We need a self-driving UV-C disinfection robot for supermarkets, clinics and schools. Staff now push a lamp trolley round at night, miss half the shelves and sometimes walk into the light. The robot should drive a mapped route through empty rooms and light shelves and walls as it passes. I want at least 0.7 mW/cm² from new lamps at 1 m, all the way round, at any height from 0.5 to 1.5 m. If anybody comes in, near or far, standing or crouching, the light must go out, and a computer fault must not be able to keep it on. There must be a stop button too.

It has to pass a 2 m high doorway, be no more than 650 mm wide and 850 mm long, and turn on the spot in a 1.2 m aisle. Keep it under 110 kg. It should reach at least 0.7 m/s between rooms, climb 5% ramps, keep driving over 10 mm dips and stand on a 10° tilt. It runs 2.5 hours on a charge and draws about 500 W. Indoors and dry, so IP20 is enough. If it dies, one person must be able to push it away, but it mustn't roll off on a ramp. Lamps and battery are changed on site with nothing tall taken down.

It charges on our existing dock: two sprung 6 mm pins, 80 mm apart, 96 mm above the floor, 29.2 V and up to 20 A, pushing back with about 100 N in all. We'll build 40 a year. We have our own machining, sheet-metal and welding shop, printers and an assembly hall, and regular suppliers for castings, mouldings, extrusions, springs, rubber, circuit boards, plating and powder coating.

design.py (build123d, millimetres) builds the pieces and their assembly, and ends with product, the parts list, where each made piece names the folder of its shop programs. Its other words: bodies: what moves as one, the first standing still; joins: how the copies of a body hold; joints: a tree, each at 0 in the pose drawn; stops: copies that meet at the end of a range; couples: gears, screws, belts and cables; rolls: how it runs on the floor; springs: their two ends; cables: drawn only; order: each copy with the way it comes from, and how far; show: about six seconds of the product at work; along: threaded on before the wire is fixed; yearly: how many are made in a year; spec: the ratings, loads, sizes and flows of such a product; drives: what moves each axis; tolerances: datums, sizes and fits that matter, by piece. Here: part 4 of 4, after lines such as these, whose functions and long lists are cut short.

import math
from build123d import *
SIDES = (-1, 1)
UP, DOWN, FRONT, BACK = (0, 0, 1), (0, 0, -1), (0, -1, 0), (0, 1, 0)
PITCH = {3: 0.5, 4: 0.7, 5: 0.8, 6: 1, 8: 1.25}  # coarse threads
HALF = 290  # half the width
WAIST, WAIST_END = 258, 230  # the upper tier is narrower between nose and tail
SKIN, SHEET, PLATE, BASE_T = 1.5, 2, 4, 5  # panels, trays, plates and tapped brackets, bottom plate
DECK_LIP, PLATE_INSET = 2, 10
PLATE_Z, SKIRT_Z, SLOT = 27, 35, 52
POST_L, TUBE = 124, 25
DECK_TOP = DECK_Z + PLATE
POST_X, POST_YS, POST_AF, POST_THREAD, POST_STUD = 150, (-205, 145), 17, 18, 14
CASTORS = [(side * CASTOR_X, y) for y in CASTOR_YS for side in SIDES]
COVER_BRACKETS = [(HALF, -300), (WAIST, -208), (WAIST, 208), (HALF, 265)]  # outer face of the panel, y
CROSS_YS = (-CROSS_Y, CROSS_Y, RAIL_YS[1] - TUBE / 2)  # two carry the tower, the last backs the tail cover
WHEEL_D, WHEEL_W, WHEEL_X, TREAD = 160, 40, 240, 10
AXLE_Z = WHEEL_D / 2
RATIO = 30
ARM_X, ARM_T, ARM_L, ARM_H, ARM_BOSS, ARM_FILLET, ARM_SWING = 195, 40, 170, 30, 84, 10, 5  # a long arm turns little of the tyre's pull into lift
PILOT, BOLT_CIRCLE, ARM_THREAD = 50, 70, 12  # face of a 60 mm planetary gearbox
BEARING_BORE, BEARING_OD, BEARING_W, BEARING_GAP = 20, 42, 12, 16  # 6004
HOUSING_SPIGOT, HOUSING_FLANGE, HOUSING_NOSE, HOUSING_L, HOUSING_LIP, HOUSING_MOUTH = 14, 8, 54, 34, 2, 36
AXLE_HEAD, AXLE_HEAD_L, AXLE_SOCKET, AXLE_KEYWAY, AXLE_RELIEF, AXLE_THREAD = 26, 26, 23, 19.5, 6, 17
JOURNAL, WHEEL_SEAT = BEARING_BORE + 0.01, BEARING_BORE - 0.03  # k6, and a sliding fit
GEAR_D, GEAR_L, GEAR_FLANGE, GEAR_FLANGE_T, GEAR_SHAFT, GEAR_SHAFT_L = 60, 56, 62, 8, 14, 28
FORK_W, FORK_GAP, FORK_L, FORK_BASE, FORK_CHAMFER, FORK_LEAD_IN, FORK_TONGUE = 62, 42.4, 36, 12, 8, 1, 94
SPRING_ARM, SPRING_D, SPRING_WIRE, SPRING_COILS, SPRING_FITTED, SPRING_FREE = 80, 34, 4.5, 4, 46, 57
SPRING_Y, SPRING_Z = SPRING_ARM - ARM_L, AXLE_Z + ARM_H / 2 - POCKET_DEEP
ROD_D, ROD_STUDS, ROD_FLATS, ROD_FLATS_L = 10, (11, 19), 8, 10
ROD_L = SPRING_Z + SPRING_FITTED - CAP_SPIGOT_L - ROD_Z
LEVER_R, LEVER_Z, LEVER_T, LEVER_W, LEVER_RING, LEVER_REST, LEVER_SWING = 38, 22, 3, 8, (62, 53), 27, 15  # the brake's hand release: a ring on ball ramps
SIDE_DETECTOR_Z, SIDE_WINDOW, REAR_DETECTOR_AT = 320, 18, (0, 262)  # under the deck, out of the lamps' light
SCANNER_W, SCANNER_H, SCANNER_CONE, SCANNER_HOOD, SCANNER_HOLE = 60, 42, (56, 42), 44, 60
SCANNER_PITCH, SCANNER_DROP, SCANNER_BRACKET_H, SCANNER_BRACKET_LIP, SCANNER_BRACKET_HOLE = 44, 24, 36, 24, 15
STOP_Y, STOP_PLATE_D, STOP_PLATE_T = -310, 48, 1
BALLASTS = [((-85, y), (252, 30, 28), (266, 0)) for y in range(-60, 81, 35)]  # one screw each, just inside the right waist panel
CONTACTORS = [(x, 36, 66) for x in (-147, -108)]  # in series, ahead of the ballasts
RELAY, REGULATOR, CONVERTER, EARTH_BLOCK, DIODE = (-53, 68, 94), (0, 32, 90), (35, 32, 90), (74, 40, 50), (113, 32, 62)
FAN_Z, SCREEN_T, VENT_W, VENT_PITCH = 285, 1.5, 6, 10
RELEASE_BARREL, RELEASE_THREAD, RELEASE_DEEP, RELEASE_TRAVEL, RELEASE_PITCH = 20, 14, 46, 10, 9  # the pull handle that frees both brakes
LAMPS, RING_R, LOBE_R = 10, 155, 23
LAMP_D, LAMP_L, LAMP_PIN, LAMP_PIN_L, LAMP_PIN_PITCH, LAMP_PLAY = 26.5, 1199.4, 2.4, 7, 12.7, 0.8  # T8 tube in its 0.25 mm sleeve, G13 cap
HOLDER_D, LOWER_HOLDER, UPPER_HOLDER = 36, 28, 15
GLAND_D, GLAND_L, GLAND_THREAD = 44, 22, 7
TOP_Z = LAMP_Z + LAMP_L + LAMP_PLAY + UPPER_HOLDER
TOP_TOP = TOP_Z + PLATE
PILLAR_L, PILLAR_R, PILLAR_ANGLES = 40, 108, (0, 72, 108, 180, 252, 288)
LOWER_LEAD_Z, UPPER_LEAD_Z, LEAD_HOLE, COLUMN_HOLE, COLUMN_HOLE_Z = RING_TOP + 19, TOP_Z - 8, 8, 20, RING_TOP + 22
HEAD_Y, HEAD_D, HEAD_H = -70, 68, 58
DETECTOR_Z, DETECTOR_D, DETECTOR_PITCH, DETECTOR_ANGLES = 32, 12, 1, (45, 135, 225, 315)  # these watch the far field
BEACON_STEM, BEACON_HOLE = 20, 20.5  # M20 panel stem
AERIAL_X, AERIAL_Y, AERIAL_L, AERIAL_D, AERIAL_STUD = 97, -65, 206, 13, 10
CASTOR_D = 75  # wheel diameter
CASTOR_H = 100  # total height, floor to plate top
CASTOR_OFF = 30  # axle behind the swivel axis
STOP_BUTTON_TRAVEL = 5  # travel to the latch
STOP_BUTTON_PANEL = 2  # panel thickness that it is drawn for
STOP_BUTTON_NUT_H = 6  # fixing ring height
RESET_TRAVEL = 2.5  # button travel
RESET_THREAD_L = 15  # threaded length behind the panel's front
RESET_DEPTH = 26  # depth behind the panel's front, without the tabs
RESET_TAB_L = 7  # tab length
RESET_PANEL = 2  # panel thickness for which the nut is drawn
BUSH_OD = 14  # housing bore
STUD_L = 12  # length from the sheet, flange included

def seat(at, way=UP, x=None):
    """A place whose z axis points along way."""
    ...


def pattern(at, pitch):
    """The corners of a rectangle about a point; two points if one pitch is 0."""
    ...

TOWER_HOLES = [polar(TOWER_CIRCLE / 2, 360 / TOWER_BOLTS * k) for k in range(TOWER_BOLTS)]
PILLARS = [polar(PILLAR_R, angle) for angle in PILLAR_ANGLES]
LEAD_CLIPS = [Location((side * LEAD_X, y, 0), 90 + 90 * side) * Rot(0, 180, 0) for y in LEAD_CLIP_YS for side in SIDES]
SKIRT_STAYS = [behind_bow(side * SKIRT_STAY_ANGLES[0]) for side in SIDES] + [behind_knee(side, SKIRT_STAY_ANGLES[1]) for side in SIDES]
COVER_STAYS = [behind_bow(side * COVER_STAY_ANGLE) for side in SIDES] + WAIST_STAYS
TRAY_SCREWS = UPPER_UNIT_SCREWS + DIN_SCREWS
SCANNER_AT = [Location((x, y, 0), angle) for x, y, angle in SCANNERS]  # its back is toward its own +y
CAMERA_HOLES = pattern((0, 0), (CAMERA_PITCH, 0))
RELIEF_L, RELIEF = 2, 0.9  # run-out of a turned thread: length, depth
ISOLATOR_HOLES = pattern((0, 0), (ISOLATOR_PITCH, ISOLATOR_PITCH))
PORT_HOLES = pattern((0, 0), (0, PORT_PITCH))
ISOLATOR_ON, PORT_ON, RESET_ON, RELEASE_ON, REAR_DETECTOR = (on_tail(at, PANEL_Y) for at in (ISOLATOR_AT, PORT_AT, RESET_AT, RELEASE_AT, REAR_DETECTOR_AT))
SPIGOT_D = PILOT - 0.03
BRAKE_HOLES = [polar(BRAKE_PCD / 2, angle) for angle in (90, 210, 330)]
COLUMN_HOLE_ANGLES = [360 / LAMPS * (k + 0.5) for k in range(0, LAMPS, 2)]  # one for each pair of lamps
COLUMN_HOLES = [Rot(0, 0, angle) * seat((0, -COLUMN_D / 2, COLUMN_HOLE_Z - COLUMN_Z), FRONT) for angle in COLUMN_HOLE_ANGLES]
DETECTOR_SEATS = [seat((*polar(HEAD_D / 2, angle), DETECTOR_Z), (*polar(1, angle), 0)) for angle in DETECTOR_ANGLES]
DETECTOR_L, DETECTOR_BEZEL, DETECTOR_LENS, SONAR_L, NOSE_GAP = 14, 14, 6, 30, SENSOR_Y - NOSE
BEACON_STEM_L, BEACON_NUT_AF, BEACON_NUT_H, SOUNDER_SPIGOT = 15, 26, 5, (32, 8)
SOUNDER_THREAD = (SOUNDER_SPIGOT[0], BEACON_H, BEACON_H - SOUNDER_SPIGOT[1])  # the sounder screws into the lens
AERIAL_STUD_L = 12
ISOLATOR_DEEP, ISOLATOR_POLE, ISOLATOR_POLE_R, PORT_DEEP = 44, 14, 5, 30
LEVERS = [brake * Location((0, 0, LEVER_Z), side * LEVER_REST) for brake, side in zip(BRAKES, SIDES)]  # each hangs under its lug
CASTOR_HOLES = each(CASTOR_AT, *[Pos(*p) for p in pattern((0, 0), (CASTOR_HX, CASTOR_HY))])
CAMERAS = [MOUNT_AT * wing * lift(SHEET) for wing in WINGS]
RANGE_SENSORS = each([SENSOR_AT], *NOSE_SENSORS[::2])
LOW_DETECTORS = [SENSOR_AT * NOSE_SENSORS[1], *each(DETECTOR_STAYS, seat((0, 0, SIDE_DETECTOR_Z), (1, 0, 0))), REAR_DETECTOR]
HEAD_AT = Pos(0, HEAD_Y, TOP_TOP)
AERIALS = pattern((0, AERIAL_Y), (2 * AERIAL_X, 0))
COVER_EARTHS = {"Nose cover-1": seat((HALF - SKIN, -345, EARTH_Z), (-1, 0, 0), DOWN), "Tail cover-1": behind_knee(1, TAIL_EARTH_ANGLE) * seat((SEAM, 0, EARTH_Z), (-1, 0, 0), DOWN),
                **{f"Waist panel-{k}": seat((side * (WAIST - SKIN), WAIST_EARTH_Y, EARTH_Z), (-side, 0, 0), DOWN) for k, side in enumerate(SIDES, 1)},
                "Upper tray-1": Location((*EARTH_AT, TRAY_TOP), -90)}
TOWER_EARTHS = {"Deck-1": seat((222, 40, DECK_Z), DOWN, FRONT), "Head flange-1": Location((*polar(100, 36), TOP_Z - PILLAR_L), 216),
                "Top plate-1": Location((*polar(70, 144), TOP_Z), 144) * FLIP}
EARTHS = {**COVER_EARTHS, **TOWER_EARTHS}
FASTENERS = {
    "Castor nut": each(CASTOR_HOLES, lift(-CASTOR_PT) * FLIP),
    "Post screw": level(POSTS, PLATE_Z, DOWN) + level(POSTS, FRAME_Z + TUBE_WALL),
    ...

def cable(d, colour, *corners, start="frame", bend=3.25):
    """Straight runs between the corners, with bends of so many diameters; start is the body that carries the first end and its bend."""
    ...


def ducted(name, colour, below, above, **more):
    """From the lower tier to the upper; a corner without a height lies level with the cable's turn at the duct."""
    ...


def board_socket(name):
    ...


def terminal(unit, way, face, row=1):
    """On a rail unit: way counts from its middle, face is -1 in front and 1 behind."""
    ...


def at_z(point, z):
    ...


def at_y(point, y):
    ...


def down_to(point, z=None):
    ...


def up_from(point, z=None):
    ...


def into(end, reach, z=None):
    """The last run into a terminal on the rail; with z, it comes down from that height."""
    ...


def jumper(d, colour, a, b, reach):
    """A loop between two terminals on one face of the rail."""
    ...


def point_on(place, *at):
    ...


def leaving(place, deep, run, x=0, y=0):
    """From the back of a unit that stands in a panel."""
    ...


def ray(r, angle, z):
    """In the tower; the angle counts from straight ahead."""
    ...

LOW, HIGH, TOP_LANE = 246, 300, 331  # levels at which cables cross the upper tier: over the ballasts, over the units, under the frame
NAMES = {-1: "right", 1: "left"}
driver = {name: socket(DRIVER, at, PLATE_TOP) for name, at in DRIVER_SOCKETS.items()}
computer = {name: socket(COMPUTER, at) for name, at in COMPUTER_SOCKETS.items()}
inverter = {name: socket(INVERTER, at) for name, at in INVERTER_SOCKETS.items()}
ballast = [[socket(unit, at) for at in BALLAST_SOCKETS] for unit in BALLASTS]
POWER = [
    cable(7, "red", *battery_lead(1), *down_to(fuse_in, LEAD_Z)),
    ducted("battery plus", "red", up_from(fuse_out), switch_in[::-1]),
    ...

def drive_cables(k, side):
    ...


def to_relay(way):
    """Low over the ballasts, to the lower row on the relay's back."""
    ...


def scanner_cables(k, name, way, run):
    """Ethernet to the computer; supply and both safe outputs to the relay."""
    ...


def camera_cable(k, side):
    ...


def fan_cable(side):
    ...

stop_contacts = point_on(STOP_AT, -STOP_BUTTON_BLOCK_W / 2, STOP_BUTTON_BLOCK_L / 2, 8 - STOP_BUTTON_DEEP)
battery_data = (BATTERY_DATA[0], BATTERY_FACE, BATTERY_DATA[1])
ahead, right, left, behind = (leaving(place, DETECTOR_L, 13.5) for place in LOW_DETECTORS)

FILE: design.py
SAFETY = [
    cable(4, "yellow", stop_contacts, at_y(stop_contacts, -260), *into(terminal(RELAY, -0.5, -1), 14, stop_contacts[2] - 14)),
    cable(4, "yellow", *leaving(RESET_ON, RESET_DEPTH + RESET_TAB_L, 20), (-40, 200, 286), (-58, 150, 286), *to_relay(-0.5)),
    cable(3, "yellow", *leaving(RELEASE_ON, RELEASE_DEEP, 12, 0, -6), (-45, 215, 280), (-68, 150, 280), *to_relay(-1.5)),
    cable(4, "yellow", *ahead, at_z(ahead[1], 306), *into(terminal(RELAY, 0.5, -1), 14, 306)),
    cable(4, "yellow", *right, (-180, 60, 326), *into(terminal(RELAY, -2.5, 1), 14, 326)),
    cable(4, "yellow", *left, *into(terminal(RELAY, 1.5, -1), 14, SIDE_DETECTOR_Z)),
    cable(4, "yellow", *behind, (-130, *behind[1][1:]), (-130, 140, LOW), *to_relay(-2.5)),
    *scanner_cables(0, "front", 2.5, 116), *scanner_cables(1, "rear", 1.5, 120),
    ducted("torque off", "yellow", up_from(driver["torque off"]), to_relay(0.5)),
    jumper(4, "yellow", terminal(RELAY, -1.5, -1, 0), terminal(CONTACTORS[0], 1, -1, 0), 21),
    jumper(4, "yellow", terminal(RELAY, -2.5, -1, 0), terminal(CONTACTORS[1], 0, -1, 0), 14),
    jumper(4, "yellow", terminal(RELAY, 2.5, -1), terminal(DIODE, 0, -1), 30),
    cable(4, "yellow", *up_from(board_socket("safety"), 276), *into(terminal(RELAY, 0.5, -1, 0), 36, 276)),
]

SIGNALS = [
    cable(4, "grey", *up_from(board_socket("inverter"), 308), (187, -60, 308), (100, 70, 308), *down_to(inverter["remote"], 308)),
    cable(4, "purple", *up_from(board_socket("computer"), 288), *down_to(computer["bus"], 288)),
    ducted("bus", "purple", up_from(driver["bus"]), [(100, 60), (120, -100), (130, -225), *down_to(board_socket("driver"))]),
    cable(4, "purple", battery_data, at_y(battery_data, -346), (-130, -346, 122), (-130, -260, 134), (-130, 60, 134), (-110, 170, 92), *down_to(driver["battery bus"], 92)),
    cable(4, "green", *up_from(computer["relay"], 296), *into(terminal(RELAY, -2.5, -1), 14, 296)),
    cable(5, "green", *leaving(PORT_ON, PORT_DEEP, 18), (-60, 236, 328), (-170, 200, 328), (-170, 60, 320), *down_to(computer["port"], 320)),
    *[camera_cable(k, side) for k, side in enumerate(SIDES)],
    *[cable(4, "black", *run, at_z(run[1], 294), *down_to(computer[NAMES[side] + " range"], 294)) for side, run in zip(SIDES, (leaving(place, SONAR_L, 14) for place in RANGE_SENSORS))],
    *[fan_cable(side) for side in SIDES],
]


def lamp_cables(k):
    angle, ends = 360 / LAMPS * k, ballast[k // 2][2 + k % 2::2]
    hole, holder = COLUMN_HOLE_ANGLES[k // 2] + 4 * (k % 2) - 2, RING_R - HOLDER_D / 2
    lower = [ray(holder, angle, LOWER_LEAD_Z), ray(106, angle, LOWER_LEAD_Z), ray(96, hole, LOWER_LEAD_Z), ray(40, hole + 6 * (k % 2) - 3, LOWER_LEAD_Z)]
    upper = [ray(holder, angle, UPPER_LEAD_Z + 3), ray(127, angle, UPPER_LEAD_Z), ray(32, angle, UPPER_LEAD_Z)]
    return [cable(3.5, "white", *run, at_z(run[-1], z), *down_to(end, z)) for run, end, z in zip((lower, upper), ends, (HIGH - 4 * k, HIGH - 4 * k + 2))]


def head_cable(run, lane):
    """Under the top plate to the column, down it, and on to the safety relay; five run side by side."""
    z, x = TOP_Z - 28, 4.2 * lane + 12
    return cable(4, "yellow", *run, at_z(run[-1], z), (x, 0, z), (x, 0, TOP_LANE), *into(terminal(RELAY, lane + 0.5, 1), 14, TOP_LANE))


TOWER = [
    *[c for k in range(LAMPS) for c in lamp_cables(k)],
    *[head_cable(leaving(HEAD_AT * place, DETECTOR_L, 13), lane) for place, lane in zip(DETECTOR_SEATS, (1, -1, -2, 2))],
    head_cable([point_on(HEAD_AT, 0, 0, HEAD_H - BEACON_STEM_L)], 0),
    *[cable(3, "black", (x, y, TOP_TOP - AERIAL_STUD_L), (x, y, TOP_Z - 22), (-14 + 4 * side, 8, TOP_Z - 22), (-14 + 4 * side, 8, 325), *down_to(computer[NAMES[side] + " aerial"], 325))
      for side, (x, y) in zip(SIDES, AERIALS)],
]


# ======== Pieces

def made(name, material, finish, **more):
    return {name: {"folder": name.lower().replace(" ", "_"), "material": material, "finish": finish, **more}}


def bought(what, *parts):
    """The parts of one bought unit: name, material, finish, grams, threads."""
    return {name: {"bought": what, "material": material, "finish": finish, "grams": grams, **({"threads": threads} if threads else {})} for name, material, finish, grams, *threads in parts}


def standard(what, finish, *names):
    return {name: {"bought": what, "finish": finish} for name in names}


def screws(what, finish, *holds):
    return standard(what, finish, *[f"{name} screw{LOCKED}" for name in holds])


def thread(d, start, end, male=False, pitch=None):
    return {"male": male, "d": d, "pitch": pitch or PITCH[d], "from": list(start), "to": list(end)}


def tapped(m, points, z0, z1):
    return [thread(m, (*p, z0), (*p, z1)) for p in points]


def along_z(d, z0, z1, male=False, pitch=None):
    return thread(d, (0, 0, z0), (0, 0, z1), male, pitch)


STEEL, SHEET_STEEL, TURNING_STEEL, ALLOY, SHEET_ALLOY = "mild steel S235", "steel DC01", "free-cutting steel 11SMnPb30", "aluminium 6061-T6", "aluminium 5052-H32"
BLACK, ZINC, DARK = "black paint", "zinc steel", "blackened steel"
CASTOR = "swivel castor, top plate 77 x 67, 75 x 25 polyurethane, 75 kg"
GEARMOTOR = "planetary gearbox 30:1, 60 mm frame, with brushless motor 24 V 150 W 3000 rpm 0.48 N m and Hall sensors"
STOP_BUTTON = "emergency stop button 22 mm, 40 mm head, twist release, 2 NC"
HOLDER_THREAD = 1.5
LOCKED = ", thread lock"  # screws with no lock nut carry a locking patch
HIGH_STEEL = "structural steel S355"

PIECES = {
    **made("Bottom plate", HIGH_STEEL, BLACK), **made("Castor bridge", STEEL, BLACK), **made("Skirt bracket", STEEL, BLACK), **made("Skirt stay", STEEL, BLACK),
    **made("End bracket", STEEL, ZINC), **made("Battery stop", SHEET_STEEL, ZINC), **made("Battery strap", SHEET_STEEL, ZINC),
    **made("Scanner cover", SHEET_STEEL, BLACK), **made("Duct plug", "foam", "black foam"),
    **made("Post", TURNING_STEEL, ZINC, threads=[along_z(8, 0, POST_THREAD), along_z(8, POST_L, POST_L - POST_THREAD)]),
    **made("Slot post", TURNING_STEEL, DARK, threads=[along_z(8, -RELIEF_L, -POST_STUD, True), along_z(8, SLOT + RELIEF_L, SLOT + POST_STUD, True)]),
    **made("Pivot bracket", ALLOY, "aluminium", threads=tapped(8, [(0, SPRING_ARM)], FORK_BASE, 0)),
    **made("Pivot pin", "stainless steel 304", "stainless steel"), **made("Wheel arm", ALLOY, "aluminium"), **made("Axle housing", ALLOY, "aluminium"),
    **made("Axle", "steel C45", "bright steel"), **made("Bearing spacer", TURNING_STEEL, DARK), **made("Hub spacer", TURNING_STEEL, DARK),
    **made("Drive wheel", ALLOY, "aluminium"), **made("Wheel washer", HIGH_STEEL, ZINC), **made("Friction plate", "stainless steel 304", "stainless steel"),
    **made("Spring rod", TURNING_STEEL, ZINC, threads=[along_z(8, -RELIEF_L, -ROD_STUDS[0], True), along_z(8, ROD_L + RELIEF_L, ROD_L + ROD_STUDS[1], True)]),
    **made("Spring cap", TURNING_STEEL, ZINC), **made("Spring", "spring steel", "red paint"),
    **made("Bump stop", "rubber EPDM", "black rubber"), **made("Droop stop", "rubber EPDM", "black rubber"),
    **made("Slot floor", SHEET_ALLOY, BLACK), **made("Wheel cover", "PA12", "black plastic"), **made("Scanner bracket", SHEET_STEEL, ZINC),
    **made("Harness duct", "acetal (POM)", "black plastic"),
    **made("Nose skirt", SHEET_STEEL, BLACK), **made("Tail skirt", SHEET_STEEL, BLACK), **made("Side skirt", SHEET_STEEL, BLACK),
    **made("Camera mount", SHEET_STEEL, BLACK), **made("Contact block", "acetal (POM)", "black plastic"), **made("Charging contact", "brass C360", "nickel"),
    **made("Upper tray", SHEET_STEEL, BLACK), **made("Cover bracket", STEEL, BLACK), **made("Cover stay", STEEL, BLACK), **made("Sensor bracket", STEEL, BLACK),
    **made("Control board", "FR4", "green"),
    **made("Nose cover", SHEET_STEEL, BLACK), **made("Tail cover", SHEET_STEEL, BLACK), **made("Waist panel", SHEET_STEEL, BLACK),
    **made("Frame rail", STEEL, "grey paint"), **made("Frame cross tube", STEEL, "grey paint"), **made("Tower seat", STEEL, "grey paint"),
    **made("Deck", SHEET_ALLOY, "glossy black paint"), **made("Holder ring", SHEET_ALLOY, BLACK), **made("Top plate", SHEET_ALLOY, BLACK),
    **made("Column", ALLOY, "aluminium"), **made("Foot flange", ALLOY, "aluminium"), **made("Head flange", ALLOY, "aluminium"),
    **made("Reflector", "aluminium 1050-H14", "polished aluminium"), **made("Detector housing", ALLOY, BLACK),
    **made("Detector stay", STEEL, BLACK), **made("Ballast comb", STEEL, BLACK), **made("Switch panel", SHEET_STEEL, BLACK),

    **bought(CASTOR, ("Castor plate", ZINC, ZINC, 153), ("Castor fork", ZINC, ZINC, 194), ("Castor wheel", "rubber", "grey", 87)),
    **bought("polyurethane tyre band 160 x 40, bore 140, 80 Shore A", ("Tyre", "rubber", "dark grey rubber", 220)),
    **bought(GEARMOTOR, ("Gearbox housing", "steel", DARK, 650), ("Gearbox output", "steel", "bright steel", 290),
             ("Motor stator", "aluminium", "black paint", 720, *tapped(3, BRAKE_HOLES, 0, -10)), ("Motor rotor", "steel", "bright steel", 270)),
    **bought("spring-applied brake 0.4 N m with hand release, 24 V, bore 8, 56 x 29", ("Brake body", STEEL, ZINC, 254), ("Brake lever", STEEL, ZINC, 21),
             ("Brake armature", STEEL, "nitrided grey steel", 51), ("Brake disc", "steel hub, aluminium disc with linings", "black linings", 25)),
    **bought("optical kit encoder 1024 lines, 5 V, bore 8, metal housing", ("Encoder", "aluminium", "black paint", 45), ("Encoder disc", "aluminium", "aluminium", 4)),
    **standard("BEARING 6004", "bright steel", "Bearing inner ring", "Bearing outer ring"),
    **bought("bore circlip DIN 472 42 x 1.75, groove 44.5 x 1.85", ("Bearing circlip", "spring steel", "blackened spring steel", 5.4)),
    **bought("shaft circlip DIN 471 12 x 1, groove 11.5 x 1.1", ("Pin circlip", "spring steel", "blackened spring steel", 0.5)),
    **bought("flanged plain bush 12 x 14 x 12, flange 20, plastic", ("Arm bush", "filled pa6 with solid lubricant", "dark grey plastic", 0.94)),
    **bought("parallel key DIN6885 A 6 x 6 x 20, steel C45", ("Wheel key", "steel C45", "bright steel", 5.3)),
    **bought("parallel key DIN6885 A 5 x 5 x 16, steel C45", ("Gearbox key", "steel C45", "bright steel", 2.9)),
    **bought("parallel key DIN6885 A 2 x 2 x 8, steel C45", ("Brake key", "steel C45", "bright steel", 0.24)),

    **bought("lithium iron phosphate battery pack 25.6 V 60 Ah with BMS protection and thermistor, charge and temperature on CAN, pull handle", ("Battery", "aluminium", "blue paint", 14000)),
    **bought("self-adhesive polyamide slide tape 20 x 320 x 0.5", ("Slide tape", "PA6", "white plastic", 3.6)),
    **bought("MIDI fuse 60 A 32 V in its holder", ("Main fuse", "PA6-GF30 V0", "black plastic", 70)),
    **bought("dual brushless motor driver 24 V 2 x 15 A, CAN, encoder inputs, two-channel safe torque off", ("Motor driver", "aluminium", "aluminium", 520)),
    **bought("fanless industrial computer 12 V 30 W, Wi-Fi, Ethernet, USB 3, serial ports, CAN", ("Computer", "aluminium", "dark grey paint", 1100)),
    **bought("sine inverter 24 V to 230 V 600 W with remote switch input, neutral bonded to its earth", ("Inverter", "aluminium", "aluminium", 1700)),
    **bought("electronic ballast 230 V for two T8 tubes of 36 W", ("Ballast", "steel", "white paint", 230)),
    **bought("DIN rail EN 60715 35 x 7.5, 450 long", ("DIN rail", ZINC, ZINC, 160)),
    **bought("DIN rail DC converter 18 to 36 V in, 12 V 60 W out", ("Converter", "PC V0", "grey plastic", 220)),
    **bought("DIN rail DC converter 18 to 36 V in, regulated 24 V 60 W out", ("Regulator", "PC V0", "grey plastic", 220)),
    **bought("DIN rail ideal diode 36 V 40 A with a signal contact for its input", ("Charging diode", "PC V0", "grey plastic", 180)),
    **bought("DIN rail programmable safety relay 24 V, 20 tested inputs, 6 safe outputs, Ethernet", ("Safety relay", "PC V0", "yellow plastic", 450)),
    **bought("DIN rail distribution block 80 A, plus and minus, with six fuses", ("Fuse block", "PC V0", "grey plastic", 260)),
    **bought("DIN rail contactor, two poles 230 V 25 A with mirror contact, coil 24 V 2 W", ("Contactor", "PC V0", "light grey plastic", 240)),
    **bought("DIN rail leakage and circuit breaker 230 V 6 A 30 mA", ("Leakage breaker", "PC V0", "white plastic", 200)),
    **bought("earth terminal block for a 35 mm rail, sixteen ways", ("Earth block", "PC V0", "green plastic", 140)),
    **bought("bare ring terminal 2.5 mm2, M4", ("Earth terminal", "copper", "tin", 1.1)), **bought("bare ring terminal 6 mm2, M6", ("Contact lug", "copper", "tin", 2.1)),
    **bought("weld stud M4 x 12, ISO 13918 PT, steel 4.8, copper plated", ("Cover earth stud", STEEL, "copper plated steel", 1.1, along_z(4, 2, STUD_L, True))),
    **bought("weld stud M4 x 12, ISO 13918 PT, aluminium", ("Tower earth stud", SHEET_ALLOY, "aluminium", 0.4, along_z(4, 2, STUD_L, True))),
    **bought("P-clip 7 mm, band 12 wide, rubber-lined steel, M5", ("Cable clip", ZINC, ZINC, 4.3), ("Clip liner", "rubber EPDM", "black rubber", 1.2)),
    **bought("axial fan 80 x 80 x 25, 24 V, 64 m3/h", ("Fan frame", "pbt, glass-filled", "black plastic", 43.5), ("Fan rotor", "pbt, glass-filled, on a steel ring magnet", "dark grey plastic", 30)),
    **bought("dust screen 80 x 80", ("Dust screen", "aluminium", "black paint", 10)),
    **bought("battery isolator switch 48 V 100 A", ("Isolator", "PA6-GF30 V0", "black plastic", 150, *tapped(4, ISOLATOR_HOLES, -SKIN, -SKIN - 10)), ("Isolator knob", "PA6-GF30 V0", "red plastic", 14)),
    **bought("panel socket RJ45 and USB", ("Service port", "zinc", "black paint", 35, *tapped(3, PORT_HOLES, -SKIN, -SKIN - 6))),
    **bought("panel push button 16 mm, momentary, flush, 3 A", ("Reset switch", "stainless steel 304", "stainless steel", 13.7, along_z(16, 0, -RESET_THREAD_L, True, 1)),
             ("Reset button", "stainless steel 304", "stainless steel", 2.3), ("Reset nut", "nickel brass", "nickel", 2.4, along_z(16, -RESET_PANEL, -RESET_PANEL - 3, False, 1))),
    **bought("pull handle M20 for two Bowden cables, 10 mm stroke, turn to lock, with a switch",
             ("Release body", "nickel brass", "nickel", 70, along_z(RELEASE_BARREL, 0, -RELEASE_THREAD, True, 1.5)), ("Release handle", "PA6-GF30", "black plastic", 9)),
    **bought("lock nut M20 x 1.5, 26 across flats, 5 high", *[(name, "nickel brass", "nickel", 11, along_z(BEACON_STEM, 0, BEACON_NUT_H, False, 1.5)) for name in ("Beacon nut", "Release nut")]),
    **bought("backing plate for an emergency stop, 48 mm, hole 22.3", ("Emergency stop plate", "aluminium", "yellow paint", 4)),
    **bought(STOP_BUTTON, ("Emergency stop body", "pa6", "black plastic", 14, along_z(22, -13, -0.5, True, 1.5)), ("Emergency stop button", "pa6", "red plastic", 14),
             ("Emergency stop nut", "pa6", "grey plastic", 4, along_z(22, -STOP_BUTTON_PANEL - STOP_BUTTON_NUT_H, -STOP_BUTTON_PANEL, False, 1.5)), ("Emergency stop contacts", "pa6", "grey plastic", 28)),
    **bought("safety laser scanner 270 degrees, 10 m, 24 V 4 W, two safe outputs, Ethernet",
             ("Scanner body", "aluminium", "dark grey paint", 210, *[thread(3, (x, SCANNER_W / 2, -SCANNER_DROP), (x, SCANNER_W / 2 - 6, -SCANNER_DROP)) for x, _ in pattern((0, 0), (SCANNER_PITCH, 0))]),
             ("Scanner window", "PC", "glossy black plastic", 40)),
    **bought("stereo depth camera 90 x 25 x 25, USB 3, 5 V 2 W", ("Depth camera", "aluminium", "aluminium", 68, *tapped(3, CAMERA_HOLES, 0, 4)), ("Camera window", "glass", "glossy black plastic", 4)),
    **bought("passive infrared person sensor M12, 150 degrees, 24 V, contact shut only while it is powered and sees nobody",
             ("Person detector", "HDPE", "black plastic", 5, along_z(DETECTOR_D, 0, -DETECTOR_L, True, DETECTOR_PITCH))),
    **bought("ultrasonic range sensor M12, 400 mm, 12 V, serial output", ("Range sensor", "PBT-GF30", "black plastic", 8, along_z(DETECTOR_D, 0, -SONAR_L, True, DETECTOR_PITCH))),
    **bought("LED beacon with sounder 24 V 3 W, M20 stem", ("Beacon lens", "PC", "#b0182c plastic", 50, along_z(BEACON_STEM, 0, -BEACON_STEM_L, True, 1.5), along_z(*SOUNDER_THREAD, False, 1.5)),
             ("Beacon sounder", "ASA", "black plastic", 35, along_z(*SOUNDER_THREAD, True, 1.5))),
    **bought("whip aerial 2.4 and 5 GHz, 5 dBi, M10 bulkhead stud", ("Aerial", "ASA", "black plastic", 28, along_z(AERIAL_STUD, 0, -AERIAL_STUD_L, True, 0.75))),
    **bought("germicidal UV-C lamp T8 36 W, G13, 1200 mm, in a 0.25 mm FEP sleeve shrunk on over both caps", ("UV lamp", "glass", "#d8fbff plastic", 243)),
    **bought("G13 twist lamp holder IP65, sprung", ("Lower lamp holder", "PPS-GF40", "black plastic", 32, along_z(HOLDER_D, LOWER_HOLDER, LOWER_HOLDER - GLAND_THREAD, True, HOLDER_THREAD))),
    **bought("G13 twist lamp holder IP65, fixed", ("Upper lamp holder", "PPS-GF40", "grey plastic", 18, along_z(HOLDER_D, UPPER_HOLDER, UPPER_HOLDER - GLAND_THREAD, True, HOLDER_THREAD))),
    **bought("screw ring with silicone seal for a T8 lamp holder", ("Sealing ring", "PPS-GF40", "light grey plastic", 16, along_z(HOLDER_D, -GLAND_THREAD, 0, False, HOLDER_THREAD))),

    **bought("silicone grommet for an 8 mm hole, bore 5, 0.8 mm panel", ("Reflector grommet", "silicone", "grey rubber", 0.4)),
    **bought("split silicone grommet for a 14 mm hole, bore 10, 1.5 mm panel", ("Camera grommet", "silicone", "black rubber", 0.9)),
    **bought("silicone grommet for a 20 mm hole, bore 15, 4 mm panel", ("Column grommet", "silicone", "grey rubber", 1.6)),
    **bought("male-female hexagon standoff M6 x 40 + 10, 10 across flats, brass", ("Top standoff", "brass", "brass", 29, along_z(6, -1.5, -10, True), along_z(6, PILLAR_L, PILLAR_L - 12))),
    **standard("STANDOFF M3x12", ZINC, "Board standoff"), **standard("CLINCH M4", ZINC, "Floor nut", "Scanner nut", "Tray nut"), **standard("STUD M8x18", ZINC, "Castor stud"),
    **standard("ISO2338 6x16", "bright steel", "Bracket dowel"), **standard("ISO2338 6x24", "bright steel", "Tower dowel"),
    **screws("ISO7380 M3x5", ZINC, "Camera"), **screws("ISO7380 M3x6", ZINC, "Scanner", "Board", "Port", "Reflector"),
    **screws("ISO7380 M4x6", ZINC, "Chassis", "Battery stop", "Tray"), **screws("ISO7380 M4x6", DARK, "Floor", "Wheel cover", "Skirt", "Cover"), **screws("ISO7380 M4x8", DARK, "Scanner bracket"),
    **screws("ISO7380 M4x8", "stainless steel", "Mount", "End bracket"), **screws("ISO7380 M4x12", DARK, "Contact block", "Head"),
    **screws("ISO7380 M5x8", ZINC, "Motor clip"), **screws("ISO7380 M6x14", DARK, "Pivot bracket", "Top plate"),
    **screws("ISO7380 M8x16", DARK, "Post"), **screws("ISO7380 M8x20", DARK, "Wheel"), **screws("ISO10642 M4x8", DARK, "Deck"),
    **screws("ISO4762 M3x8", "stainless steel", "Holder"), **screws("ISO4762 M3x40", DARK, "Brake"),
    **screws("ISO4762 M5x16", DARK, "Housing", "Gearbox"), **screws("ISO4762 M8x25", ZINC, "Tower"),
    **standard("ISO7380 M4x10", "stainless steel", "Isolator screw"), **standard("ISO7380 M4x14", DARK, "Fan screw"),
    **standard("ISO7380 M5x12", DARK, "Lead clip screw"), **standard("ISO4035 M12x1", DARK, "Detector nut"),
    **standard("ISO10511 M4", ZINC, "Fan nut", "Earth nut"), **standard("ISO7040 M5", ZINC, "Lead clip nut"), **standard("ISO7040 M8", ZINC, "Castor nut", "Spring nut"),
    **standard("ISO4032 M4", ZINC, "Earth back nut"), **standard("ISO4032 M6", "brass", "Contact nut"), **standard("ISO7089 M6", "brass", "Contact washer"), **standard("ISO4035 M10x0.75", "nickel", "Aerial nut"),
}


# ======== Bodies, joints and joins

def copies(name, count, first=1):
    return [f"{name}-{k}" for k in range(first, first + count)]


def numbered(k, *names):
    return [f"{name}-{k}" for name in names]


def share(name, count, k):
    """The copies that belong to unit k, if each unit has count of them."""
    return copies(name, count, count * (k - 1) + 1)


def pairs(names, others, how):
    return [[a, b, how] for a, b in zip(names, others if isinstance(others, list) else [others] * len(names))]


BODIES, JOINTS, COUPLES, DRIVES, SPRINGS, STOPS = {"frame": []}, [], [], [], [], []
for k, side in enumerate(SIDES, 1):
    arm, wheel, rotor, lever = (f"{NAMES[side]} {what}" for what in ("arm", "wheel", "rotor", "brake lever"))
    BODIES[arm] = (numbered(k, "Wheel arm", "Axle housing", "Bearing circlip", "Gearbox housing", "Motor stator", "Friction plate", "Brake body", "Brake armature", "Encoder")
                   + share("Arm bush", 2, k) + share("Bearing outer ring", 2, k) + share("Housing screw" + LOCKED, 4, k) + share("Gearbox screw" + LOCKED, 4, k) + share("Brake screw" + LOCKED, 3, k))
    BODIES[wheel] = (numbered(k, "Axle", "Bearing spacer", "Hub spacer", "Wheel key", "Drive wheel", "Tyre", "Wheel washer", "Wheel screw" + LOCKED, "Gearbox output", "Gearbox key")
                     + share("Bearing inner ring", 2, k))
    BODIES[lever] = [f"Brake lever-{k}"]
    BODIES[rotor] = numbered(k, "Motor rotor", "Brake key", "Brake disc", "Encoder disc")
    JOINTS += [{"name": arm, "type": "hinge", "on": "frame", "moves": arm, "at": [side * ARM_X, -ARM_L, AXLE_Z], "axis": [1, 0, 0], "range": [-ARM_SWING, ARM_SWING]},
               {"name": wheel, "type": "hinge", "on": arm, "moves": wheel, "at": [side * WHEEL_X, 0, AXLE_Z], "axis": [1, 0, 0]},
               {"name": rotor, "type": "hinge", "on": arm, "moves": rotor, "at": [side * (ARM_X - ARM_T / 2 - GEAR_L), 0, AXLE_Z], "axis": [1, 0, 0]},
               {"name": lever, "type": "hinge", "on": arm, "moves": lever, "at": list(LEVERS[k - 1].position), "axis": [1, 0, 0], "range": [0, LEVER_SWING]}]
    COUPLES.append({"follows": lever, "drive": "brake release", "ratio": LEVER_SWING / RELEASE_TRAVEL, "cable": True})
    COUPLES.append({"follows": rotor, "drive": wheel, "ratio": RATIO, "between": numbered(k, "Motor rotor", "Gearbox output"), "unit": True})
    DRIVES.append({"joint": wheel, "by": numbered(k, "Motor stator", "Motor rotor"), "rated": 6, "peak": 15, "speed": 600, "brake": True})
    SPRINGS.append({"copy": f"Spring-{k}", "from": [arm, [side * ARM_X, SPRING_Y, SPRING_Z]], "to": ["frame", [side * ARM_X, SPRING_Y, SPRING_Z + SPRING_FITTED]]})
    STOPS += [{"joint": arm, "at": ARM_SWING, "between": numbered(k, "Wheel arm", "Bump stop")}, {"joint": arm, "at": -ARM_SWING, "between": numbered(k, "Wheel arm", "Droop stop")}]
for k, (x, y) in enumerate(CASTORS, 1):
    swivel, wheel = f"castor {k} swivel", f"castor {k} wheel"
    BODIES[swivel], BODIES[wheel] = [f"Castor fork-{k}"], [f"Castor wheel-{k}"]
    JOINTS += [{"name": swivel, "type": "hinge", "on": "frame", "moves": swivel, "at": [x, y, CASTOR_H], "axis": [0, 0, 1]},
               {"name": wheel, "type": "hinge", "on": swivel, "moves": wheel, "at": [x, y + CASTOR_OFF, CASTOR_D / 2], "axis": [1, 0, 0]}]
for k, side in enumerate(SIDES, 1):
    fan = f"{NAMES[side]} fan"
    BODIES[fan] = [f"Fan rotor-{k}"]
    JOINTS.append({"name": fan, "type": "hinge", "on": "frame", "moves": fan, "at": [side * WAIST, 0, FAN_Z], "axis": [1, 0, 0]})
BODIES.update({"stop button": ["Emergency stop button-1"], "reset button": ["Reset button-1"], "isolator": ["Isolator knob-1"], "brake release": ["Release handle-1"]})
JOINTS += [{"name": "stop button", "type": "slide", "on": "frame", "moves": "stop button", "at": [0, STOP_Y, DECK_TOP], "axis": [0, 0, -1], "range": [0, STOP_BUTTON_TRAVEL],
            "holds_by": ["Emergency stop body-1", "Emergency stop button-1"]},
           {"name": "reset button", "type": "slide", "on": "frame", "moves": "reset button", "at": list(RESET_ON.position), "axis": [0, -1, 0], "range": [0, RESET_TRAVEL]},
           {"name": "isolator", "type": "hinge", "on": "frame", "moves": "isolator", "at": list(ISOLATOR_ON.position), "axis": [0, 1, 0], "range": [0, 90],
            "holds_by": ["Isolator-1", "Isolator knob-1"]},
           {"name": "brake release", "type": "slide", "on": "frame", "moves": "brake release", "at": list(RELEASE_ON.position), "axis": [0, 1, 0], "range": [0, RELEASE_TRAVEL],
            "holds_by": ["Release body-1", "Release handle-1"]}]

RAIL_UNITS = ["Leakage breaker-1", *copies("Contactor", len(CONTACTORS)), "Safety relay-1", "Regulator-1", "Converter-1", "Earth block-1", "Charging diode-1", "Fuse block-1"]
CHASSIS_WELDED = copies("Castor bridge", len(CASTORS)) + copies("Skirt bracket", 4) + copies("Skirt stay", len(SKIRT_STAYS))
TRAY_WELDED = copies("Cover bracket", 2 * len(COVER_BRACKETS)) + copies("Cover stay", len(COVER_STAYS)) + copies("Detector stay", 2) + ["Sensor bracket-1", "Ballast comb-1", "Switch panel-1"]
CROSS_TUBES = copies("Frame cross tube", len(CROSS_YS))
STUDS = dict(zip(EARTHS, copies("Cover earth stud", len(COVER_EARTHS)) + copies("Tower earth stud", len(TOWER_EARTHS))))

JOINS = [
    *pairs(CHASSIS_WELDED, "Bottom plate-1", "weld"),  # MIG stitches, in a jig
    *pairs(TRAY_WELDED, "Upper tray-1", "weld"),  # TIG stitches, in a jig
    *pairs(CROSS_TUBES, "Frame rail-1", "weld"), *pairs(CROSS_TUBES, "Frame rail-2", "weld"), *pairs(CROSS_TUBES[:2], "Tower seat-1", "weld"),  # MIG, ground flush on top
    *pairs(["Foot flange-1", "Head flange-1"], "Column-1", "weld"),  # TIG fillets outside, in a jig that clocks the flats; they stop short of the grommets
    *pairs(list(STUDS), list(STUDS.values()), "weld"),  # capacitor discharge, before coating
    *pairs(copies("Tray nut", len(TRAY_SCREWS)) + copies("Board standoff", 4), "Upper tray-1", "press"), *pairs(copies("Floor nut", 4), "Slot floor-1", "press"),  # clinched: the sheet flows into an undercut
    *pairs(copies("Castor stud", len(CASTOR_HOLES)), [name for name in copies("Castor bridge", len(CASTORS)) for _ in range(4)], "press"),  # clinched
    ["Duct plug-1", "Harness duct-1", "press"], *pairs(copies("Tower dowel", 2), "Tower seat-1", "press"), *pairs(copies("Slide tape", 2), "Bottom plate-1", "glue"),
    *pairs(RAIL_UNITS, "DIN rail-1", "snap"),
    *pairs(copies("Reflector grommet", 2 * LAMPS), [name for name in copies("Reflector", LAMPS) for _ in range(2)], "snap"),
    *pairs(copies("Column grommet", len(COLUMN_HOLES)), "Column-1", "snap"),
    *pairs(copies("Camera grommet", 2), "Nose skirt-1", "snap"),
    *pairs(copies("Sealing ring", 2 * LAMPS), 2 * copies("UV lamp", LAMPS), "press"),  # only the ring's silicone seal grips the tube
]
for k in (1, 2):
    JOINS += [*pairs(share("Arm bush", 2, k), f"Wheel arm-{k}", "press"), *pairs(share("Bearing inner ring", 2, k), f"Axle-{k}", "press"),
              *pairs(share("Pin circlip", 2, k), f"Pivot pin-{k}", "snap"), *pairs(numbered(k, "Bump stop", "Droop stop"), f"Spring rod-{k}", "press"),
              [f"Bearing circlip-{k}", f"Axle housing-{k}", "snap"], [f"Tyre-{k}", f"Drive wheel-{k}", "glue"], *pairs(share("Bracket dowel", 2, k), f"Pivot bracket-{k}", "press"),
              [f"Encoder disc-{k}", f"Motor rotor-{k}", "press"],  # its hub is held by the set screw that comes with it
              *pairs(share("Scanner nut", 2, k), f"Scanner bracket-{k}", "press")]  # clinched


# ======== Order of assembly

def first(*names):
    return {"put": list(names)}


def fit(names, way=UP, travel=40):
    return {"put": names if isinstance(names, list) else [names], "from": list(way), "travel": travel}


def axis_of(place):
    return tuple(round(v, 4) + 0.0 for v in Plane(place).z_dir)


def fasten(kind, start=0, count=None, travel=30):
    """Screws or nuts of one kind, a step for each direction."""
    steps, name = {}, kind if kind in PIECES else kind + LOCKED
    for k, place in list(enumerate(FASTENERS[kind], 1))[start:][:count]:
        steps.setdefault(axis_of(place), []).append(f"{name}-{k}")
    return [fit(names, way, travel) for way, names in steps.items()]


def group(name, *steps):
    return {"group": name, "steps": list(steps)}


def gearbox_screws(k, side):
    """In beside the gearbox, then home."""
    places = list(enumerate(FASTENERS["Gearbox screw"], 1))[4 * k - 4:4 * k]
    return [{"put": [f"Gearbox screw{LOCKED}-{n}"], "path": [[-20 * side, 0, 0], [0, 2 * place.position.Y, 2 * (place.position.Z - AXLE_Z)]]} for n, place in places]


def drive_unit(k, side):
    out, inward = (side, 0, 0), (-side, 0, 0)
    near, far = (numbered(n, "Bearing inner ring", "Bearing outer ring") for n in (2 * k - 1, 2 * k))
    return [
        group(f"axle {k}", first(f"Axle-{k}"), fit(near, out, 75), fit(f"Bearing spacer-{k}", out, 65), fit(far, out, 50)),
        group(f"gearmotor {k}", first(*numbered(k, "Gearbox housing", "Gearbox output", "Motor stator", "Motor rotor")),
              fit(numbered(k, "Gearbox key", "Brake key"), (0, side, 0), 20), fit(f"Friction plate-{k}", inward, 50), fit(numbered(k, "Brake body", "Brake armature", "Brake disc", "Brake lever"), inward, 50),
              fit(numbered(k, "Encoder", "Encoder disc"), inward, 20), *fasten("Brake screw", 3 * k - 3, 3, 45)),
        group(f"wheel {k}", first(f"Drive wheel-{k}"), fit(f"Tyre-{k}", inward, 45)),
        group(f"drive {k}", first(f"Wheel arm-{k}"), fit(f"Arm bush-{2 * k - 1}", (1, 0, 0), 20), fit(f"Arm bush-{2 * k}", (-1, 0, 0), 20),
              fit(f"Axle housing-{k}", out), *fasten("Housing screw", 4 * k - 4, 4), fit(f"@axle {k}", inward, 110), fit(f"Bearing circlip-{k}", inward, 45),
              fit(f"Hub spacer-{k}", out), fit(f"Wheel key-{k}", (0, side, 0), 20), fit(f"@wheel {k}", out, 65), fit(f"Wheel washer-{k}", out, 10),
              *fasten("Wheel screw", k - 1, 1), fit(f"@gearmotor {k}", inward), *gearbox_screws(k, side)),
        fit(f"@drive {k}", UP, 170), fit(f"Pivot pin-{k}", out, 80), fit(f"Pin circlip-{2 * k - 1}", (1, 0, 0), 10), fit(f"Pin circlip-{2 * k}", (-1, 0, 0), 10),
    ]


def scanner(k):
    front = axis_of(SCANNER_AT[k - 1] * seat((0, 0, 0), FRONT))
    return group(f"scanner {k}", first(f"Scanner bracket-{k}"), *fasten("Scanner nut", 2 * k - 2, 2, 10), fit(numbered(k, "Scanner body", "Scanner window"), front, 20), *fasten("Scanner screw", 2 * k - 2, 2),
                 fit(f"Scanner cover-{k}", UP, 50))


def camera(k):
    return [fit(numbered(k, "Depth camera", "Camera window"), axis_of(CAMERAS[k - 1]), 12), *fasten("Camera screw", 2 * k - 2, 2)]


def earth(name):
    """Stud, terminal and nuts on that piece."""
    k, way = list(EARTHS).index(name), axis_of(EARTHS[name])
    return [fit(STUDS[name], way, 20), *fasten("Earth back nut", k, 1, 20), fit(f"Earth terminal-{k + 1}", way, 20), *fasten("Earth nut", k, 1, 20)]


def waist_door(k, side):
    nuts = [{"put": share("Fan nut", 4, k)[2 * row:][:2], "path": [[-8 * side, 0, 0], [0, 20 * way * side, 0]]} for row, way in enumerate(SIDES[::-1])]  # in between the fan's flanges
    return [group(f"door {k}", first(f"Waist panel-{k}"), *earth(f"Waist panel-{k}"), fit(f"Dust screen-{k}", (-side, 0, 0)), fit(numbered(k, "Fan frame", "Fan rotor"), (-side, 0, 0)),
                  *fasten("Fan screw", 4 * k - 4, 4), *nuts), fit(f"@door {k}", (side, 0, 0), 80)]


def castor_nuts():
    """Up through the well, clear of the axle bolt, and in under the plate."""
    return [{"put": [f"Castor nut-{4 * k + n}" for k in range(len(CASTORS)) for n in row], "path": [[0, 0, -16], [0, 22 * way, 0], [0, 0, -90]]} for way, row in ((1, (1, 2)), (-1, (3, 4)))]


def tower_screws():
    """In between the flanges, then down."""
    return [{"put": [f"Tower screw{LOCKED}-{k}"], "path": [[0, 0, 30], [x, y, 0]]} for k, (x, y) in enumerate(TOWER_HOLES, 1)]


# Service, with the tower left standing:
#   Pushing: the handle on the switch panel is pulled and turned. It frees both brakes without power, and its switch keeps the drives and lamps off.
#   Lamp: both sealing rings are unscrewed, and a quarter turn lets it out sideways.
#   Battery: nose skirt, front end bracket and two stops come off, and it is drawn out forward by its handle, on the tapes and clear of its straps.
#   Castor: four nuts from below; the studs stay in the bridge.
#   Scanner: with its skirt off and two screws out, it slides out sideways with bracket and cover, through the notch in the slot floor.
#   Drive unit: with the robot on blocks, the side skirt off and the pivot bracket's four screws out, it lifts off its dowels and slides out sideways with its spring.
#   Ballast: right waist panel off, one screw, and it slides out of the comb. The breaker lies just inside that panel, the fuses inside the left one.
#   Computer and board: through the nose cover; inverter: its screws through the tail, then out at the side. A cover has only looped leads, and no switch.
ORDER = [  # each weldment is coated, and its earth points masked, before anything is screwed to it
    first("Bottom plate-1"), fit(CHASSIS_WELDED), fit(copies("Castor stud", len(CASTOR_HOLES))), fit(copies("Slide tape", 2)),
    *[fit(numbered(k, "Castor plate", "Castor fork", "Castor wheel"), DOWN, 110) for k in range(1, 5)], *castor_nuts(),
    *[step for k in (1, 2) for step in (group(f"fork {k}", first(f"Pivot bracket-{k}"), fit(share("Bracket dowel", 2, k), DOWN)), fit(f"@fork {k}"))],
    fit(copies("Post", 4)), *fasten("Pivot bracket screw"), *fasten("Post screw", 0, 4),
    fit(copies("Battery stop", 2) + ["Main fuse-1", "Motor driver-1", "End bracket-2"]), fit(copies("Cable clip", 2) + copies("Clip liner", 2)), *fasten("Battery stop screw", 0, 4), *fasten("Motor clip screw"),
    fit(copies("Spring rod", 2)), fit(copies("Droop stop", 2), UP, 120),  # the rods are set with thread lock
    *drive_unit(1, -1), *drive_unit(2, 1),
    fit(copies("Bump stop", 2), UP, 60), fit(copies("Spring", 2), UP, 70), fit(copies("Spring cap", 2)), *fasten("Spring nut"),
    fit(copies("Battery strap", 2), UP, 130), *fasten("Chassis screw"),
    fit("Battery-1", FRONT, 350), fit(copies("Battery stop", 2, 3)), fit("End bracket-1", FRONT), *fasten("Battery stop screw", 4), *fasten("End bracket screw"),
    scanner(1), scanner(2),
    group("floor", first("Slot floor-1"), *fasten("Floor nut"), fit("@scanner 1", DOWN, 60), fit("@scanner 2", DOWN, 60), *fasten("Scanner bracket screw"),
          fit(copies("Wheel cover", 2)), *fasten("Wheel cover screw"), fit(copies("Cable clip", len(LEAD_CLIPS), 3) + copies("Clip liner", len(LEAD_CLIPS), 3), DOWN), *fasten("Lead clip screw"), *fasten("Lead clip nut")),
    fit("@floor", UP, 60), *fasten("Floor screw"), fit(copies("Slot post", 4) + ["Harness duct-1"]), fit("Duct plug-1"),  # the posts are set with thread lock; the plug really goes in after the cables

    group("tray", first("Upper tray-1"), fit(TRAY_WELDED), *earth("Upper tray-1"), *fasten("Tray nut"), fit(copies("Board standoff", 4), DOWN),
          fit(copies("Ballast", len(BALLASTS)), (-1, 0, 0), 20), fit(["Computer-1", "Inverter-1", "DIN rail-1"]), *fasten("Tray screw"),
          fit(RAIL_UNITS), fit("Control board-1"), *fasten("Board screw"),
          *[fit(f"Person detector-{k}", axis_of(place), 20) for k, place in enumerate(LOW_DETECTORS, len(DETECTOR_SEATS) + 1)], *fasten("Detector nut", travel=15), fit(copies("Range sensor", 2), FRONT),
          fit(["Isolator-1", "Isolator knob-1"], FRONT), fit("Service port-1", FRONT), *fasten("Isolator screw"), *fasten("Port screw"),
          fit(["Reset switch-1", "Reset button-1"], BACK), fit("Reset nut-1", FRONT), fit(["Release body-1", "Release handle-1"], BACK, 50), *fasten("Release nut", travel=50)),
    fit("@tray"), fit(copies("Post", 4, 5)),
    group("support", first("Frame rail-1"), fit(CROSS_TUBES, (1, 0, 0)), fit("Frame rail-2", (1, 0, 0)), fit("Tower seat-1"), fit(copies("Tower dowel", 2))),
    fit("@support"), *fasten("Post screw", 4, 4, 45),
    group("deck", first("Deck-1"), *earth("Deck-1"), fit("Emergency stop plate-1"), fit(["Emergency stop body-1", "Emergency stop button-1"]), fit("Emergency stop nut-1", DOWN), fit("Emergency stop contacts-1", DOWN)),
    fit("@deck", UP, 60), *fasten("Deck screw"),

    group("column", first("Column-1"), fit("Foot flange-1", DOWN), fit("Head flange-1"), *earth("Head flange-1")),
    fit("Holder ring-1"), fit("@column"), *tower_screws(), fit(copies("Top standoff", len(PILLARS))),  # the standoffs are set with thread lock
    *[fit(f"Column grommet-{k}", axis_of(place), 60) for k, place in enumerate(COLUMN_HOLES, 1)],
    *[fit(share(name, count, k + 1), ray(1, 360 / LAMPS * k, 0), 60) for name, count in (("Reflector", 1), ("Reflector grommet", 2)) for k in range(LAMPS)], *fasten("Reflector screw"),
    fit(copies("Lower lamp holder", LAMPS)), *fasten("Holder screw", 0, 2 * LAMPS, 35),
    group("head", first("Detector housing-1"), fit(["Beacon lens-1", "Beacon sounder-1"]), fit("Beacon nut-1", DOWN, HEAD_H),
          *[fit(f"Person detector-{k}", axis_of(place), 20) for k, place in enumerate(DETECTOR_SEATS, 1)]),
    group("top", first("Top plate-1"), *earth("Top plate-1"), fit(copies("Upper lamp holder", LAMPS), DOWN), *fasten("Holder screw", 2 * LAMPS), fit("@head"), *fasten("Head screw"), fit(copies("Aerial", 2)), *fasten("Aerial nut")),
    # The lamps really go in last, from the side, with their rings slid on and a quarter turn; here they are set in from above
    fit(copies("Sealing ring", LAMPS)), fit(copies("UV lamp", LAMPS), UP, LAMP_L + 40), fit(copies("Sealing ring", LAMPS, LAMPS + 1)),
    fit("@top"), *fasten("Top plate screw"),

    group("nose", first("Nose cover-1"), *earth("Nose cover-1")), fit("@nose", FRONT, 180), *waist_door(1, -1), *waist_door(2, 1),
    group("tail", first("Tail cover-1"), *earth("Tail cover-1")), fit("@tail", BACK, 100), *fasten("Cover screw"),
    fit("Nose skirt-1", FRONT, 240), fit(copies("Camera grommet", 2), FRONT, 60), fit("Tail skirt-1", BACK, 220), *[fit(f"Side skirt-{k}", (side, 0, 0)) for k, side in enumerate(SIDES, 1)], *fasten("Skirt screw"),
    group("cameras", first("Camera mount-1"), *camera(1), *camera(2)), fit("@cameras", FRONT, 50), *fasten("Mount screw"),
    group("contacts", first("Contact block-1"), fit(copies("Charging contact", 2), BACK), fit(copies("Contact washer", 2), FRONT),
          *fasten("Contact nut", 0, 2), fit(copies("Contact lug", 2), FRONT), *fasten("Contact nut", 2)),
    fit("@contacts", BACK), *fasten("Contact block screw"),
]

SWUNG = {f"castor {k} swivel": math.copysign(180, x) for k, (x, _) in enumerate(CASTORS, 1)}
SHOW = [{"light": True, "seconds": 1},
        {"move": {"roll": 900, "right fan": 1800, "left fan": 1800}, "seconds": 2.5},
        {"move": {"roll": 800, "right fan": 2400, "left fan": 2400, **SWUNG}, "seconds": 0.8},
        {"move": {"roll": 0, "right fan": 3960, "left fan": 3960}, "seconds": 2.2}]

# Seats of the wheel bearings, the gearbox and the pivot. The journal is drawn in the middle of k6, so its band reads js6; the socket slides on the gearbox's h7 shaft
TOLERANCES = {
    "Axle": {"general": "ISO 2768-mK", "datums": [[AXLE_HEAD / 2 - 1, 0, 0], [0, JOURNAL / 2, BEARING_W]],
             "features": [{"at": [0, JOURNAL / 2, BEARING_W], "size": "js6", "ra": 0.4}, {"at": [0, GEAR_SHAFT / 2, -AXLE_HEAD_L / 2], "size": "H8", "position": 0.02}]},
    "Axle housing": {"general": "ISO 2768-mK", "datums": [[BOLT_CIRCLE / 2, 0, 0], [SPIGOT_D / 2, 0, -HOUSING_SPIGOT / 2]],
                     "features": [{"at": [BEARING_OD / 2, 0, HOUSING_L / 2], "size": "H7", "position": 0.04, "ra": 0.8}]},
    "Wheel arm": {"general": "ISO 2768-mK", "datums": [[BOLT_CIRCLE / 2, 0, ARM_T / 2], [PILOT / 2, 0, 0]],
                  "features": [{"at": [PILOT / 2, 0, 0], "size": "H7"}, {"at": [BUSH_OD / 2 - ARM_L, 0, 0], "size": "H7", "position": 0.1}]},
}

product = {
    "name": "UV-C disinfection mobile robot",
    "yearly": 40,
    "pieces": PIECES,
    "bodies": BODIES,
    "joins": JOINS,
    "joints": JOINTS,
    "stops": STOPS,
    "couples": COUPLES,
    "springs": SPRINGS,
    "drives": DRIVES,
    "rolls": {"along": list(FRONT), "wheels": [["right wheel", "Tyre-1"], ["left wheel", "Tyre-2"], *[[f"castor {k} wheel", f"Castor wheel-{k}"] for k in range(1, 5)]]},
    # Rails. The battery's and the dock's leads are single, red and black; the other cables are sheathed, with two cores or more.
    #   25.6 V, 45 A at most: battery, 60 A fuse, isolator, fuse block; 10 mm2 leads. The battery reports charge and temperature on CAN.
    #   Dock, 29.2 V, 20 A: to the charging diode, 6 mm2. It needs no supply, so it wakes a flat battery, and off the dock the contacts are dead.
    #     Its plus goes on to the isolator's battery pole (10 mm2, behind the 60 A fuse), its minus to the fuse block: the isolator cuts every load, on the dock too.
    #   25.6 V, 2 x 12 A: motor driver; 4 mm2. Each motor has a cable for phases and Hall sensors, each encoder its own, all to the driver.
    #   25.6 V, 18 A: inverter; 6 mm2. 230 V, 1.8 A: leakage breaker, two contactors in series, five twin ballasts, a twin PTFE lead to each lamp holder.
    #   Earth: a lead of its own to the block on the rail from the inverter, the ballasts, and the studs of tray, covers, deck, column and top plate.
    #   24 V regulated, 2 A: regulator; safety relay with scanners, detectors, coils and beacon; control board with brakes, fans and the inverter's remote switch.
    #   12 V, 4 A: converter, computer. It reads scanners and relay (Ethernet), two cameras (USB) and two range sensors; CAN joins it to board, driver and battery.
    #   Safety relay. Each input is a shut contact with test pulses, or a scanner's two safe outputs: a broken lead, a pulled plug or a dead sensor trips it.
    #     Lamps: each contactor has an output of its own. Any of the eight detectors, the stop, a mirror contact that stays open or a beacon that draws no current
    #     drops both, until the reset is pressed. They then stay open while the operator leaves: only when no detector has seen anybody for 60 s is the trip armed
    #     and light allowed. Computer and board can only ask for light; they also put it out when the radio link to the operator is lost.
    #     Drives: the stop, a scanner's field, the release handle's switch or the dock's current ends the motion: the driver ramps down for 0.5 s,
    #     then both channels of its safe torque off open and the brakes lose their supply on the board.
    #     When the computer asks to leave the dock, the relay passes over the dock's signal, and no other input, for 5 s.
    #   Thin cables are tied to the clipped ones, and those in the column to each other; the ties are not drawn
    "cables": POWER + [c for k, side in enumerate(SIDES) for c in drive_cables(k, side)] + SAFETY + SIGNALS + TOWER,
    "order": ORDER,
    "show": SHOW,
    "tolerances": TOLERANCES,
    "spec": {"size": [2 * (HALF + DECK_LIP), None, TOP_TOP + AERIAL_L], "grams": 90000,
             "volts": 25.6, "watts": 500, "ip": 20, "run_hours": 2.5},
}
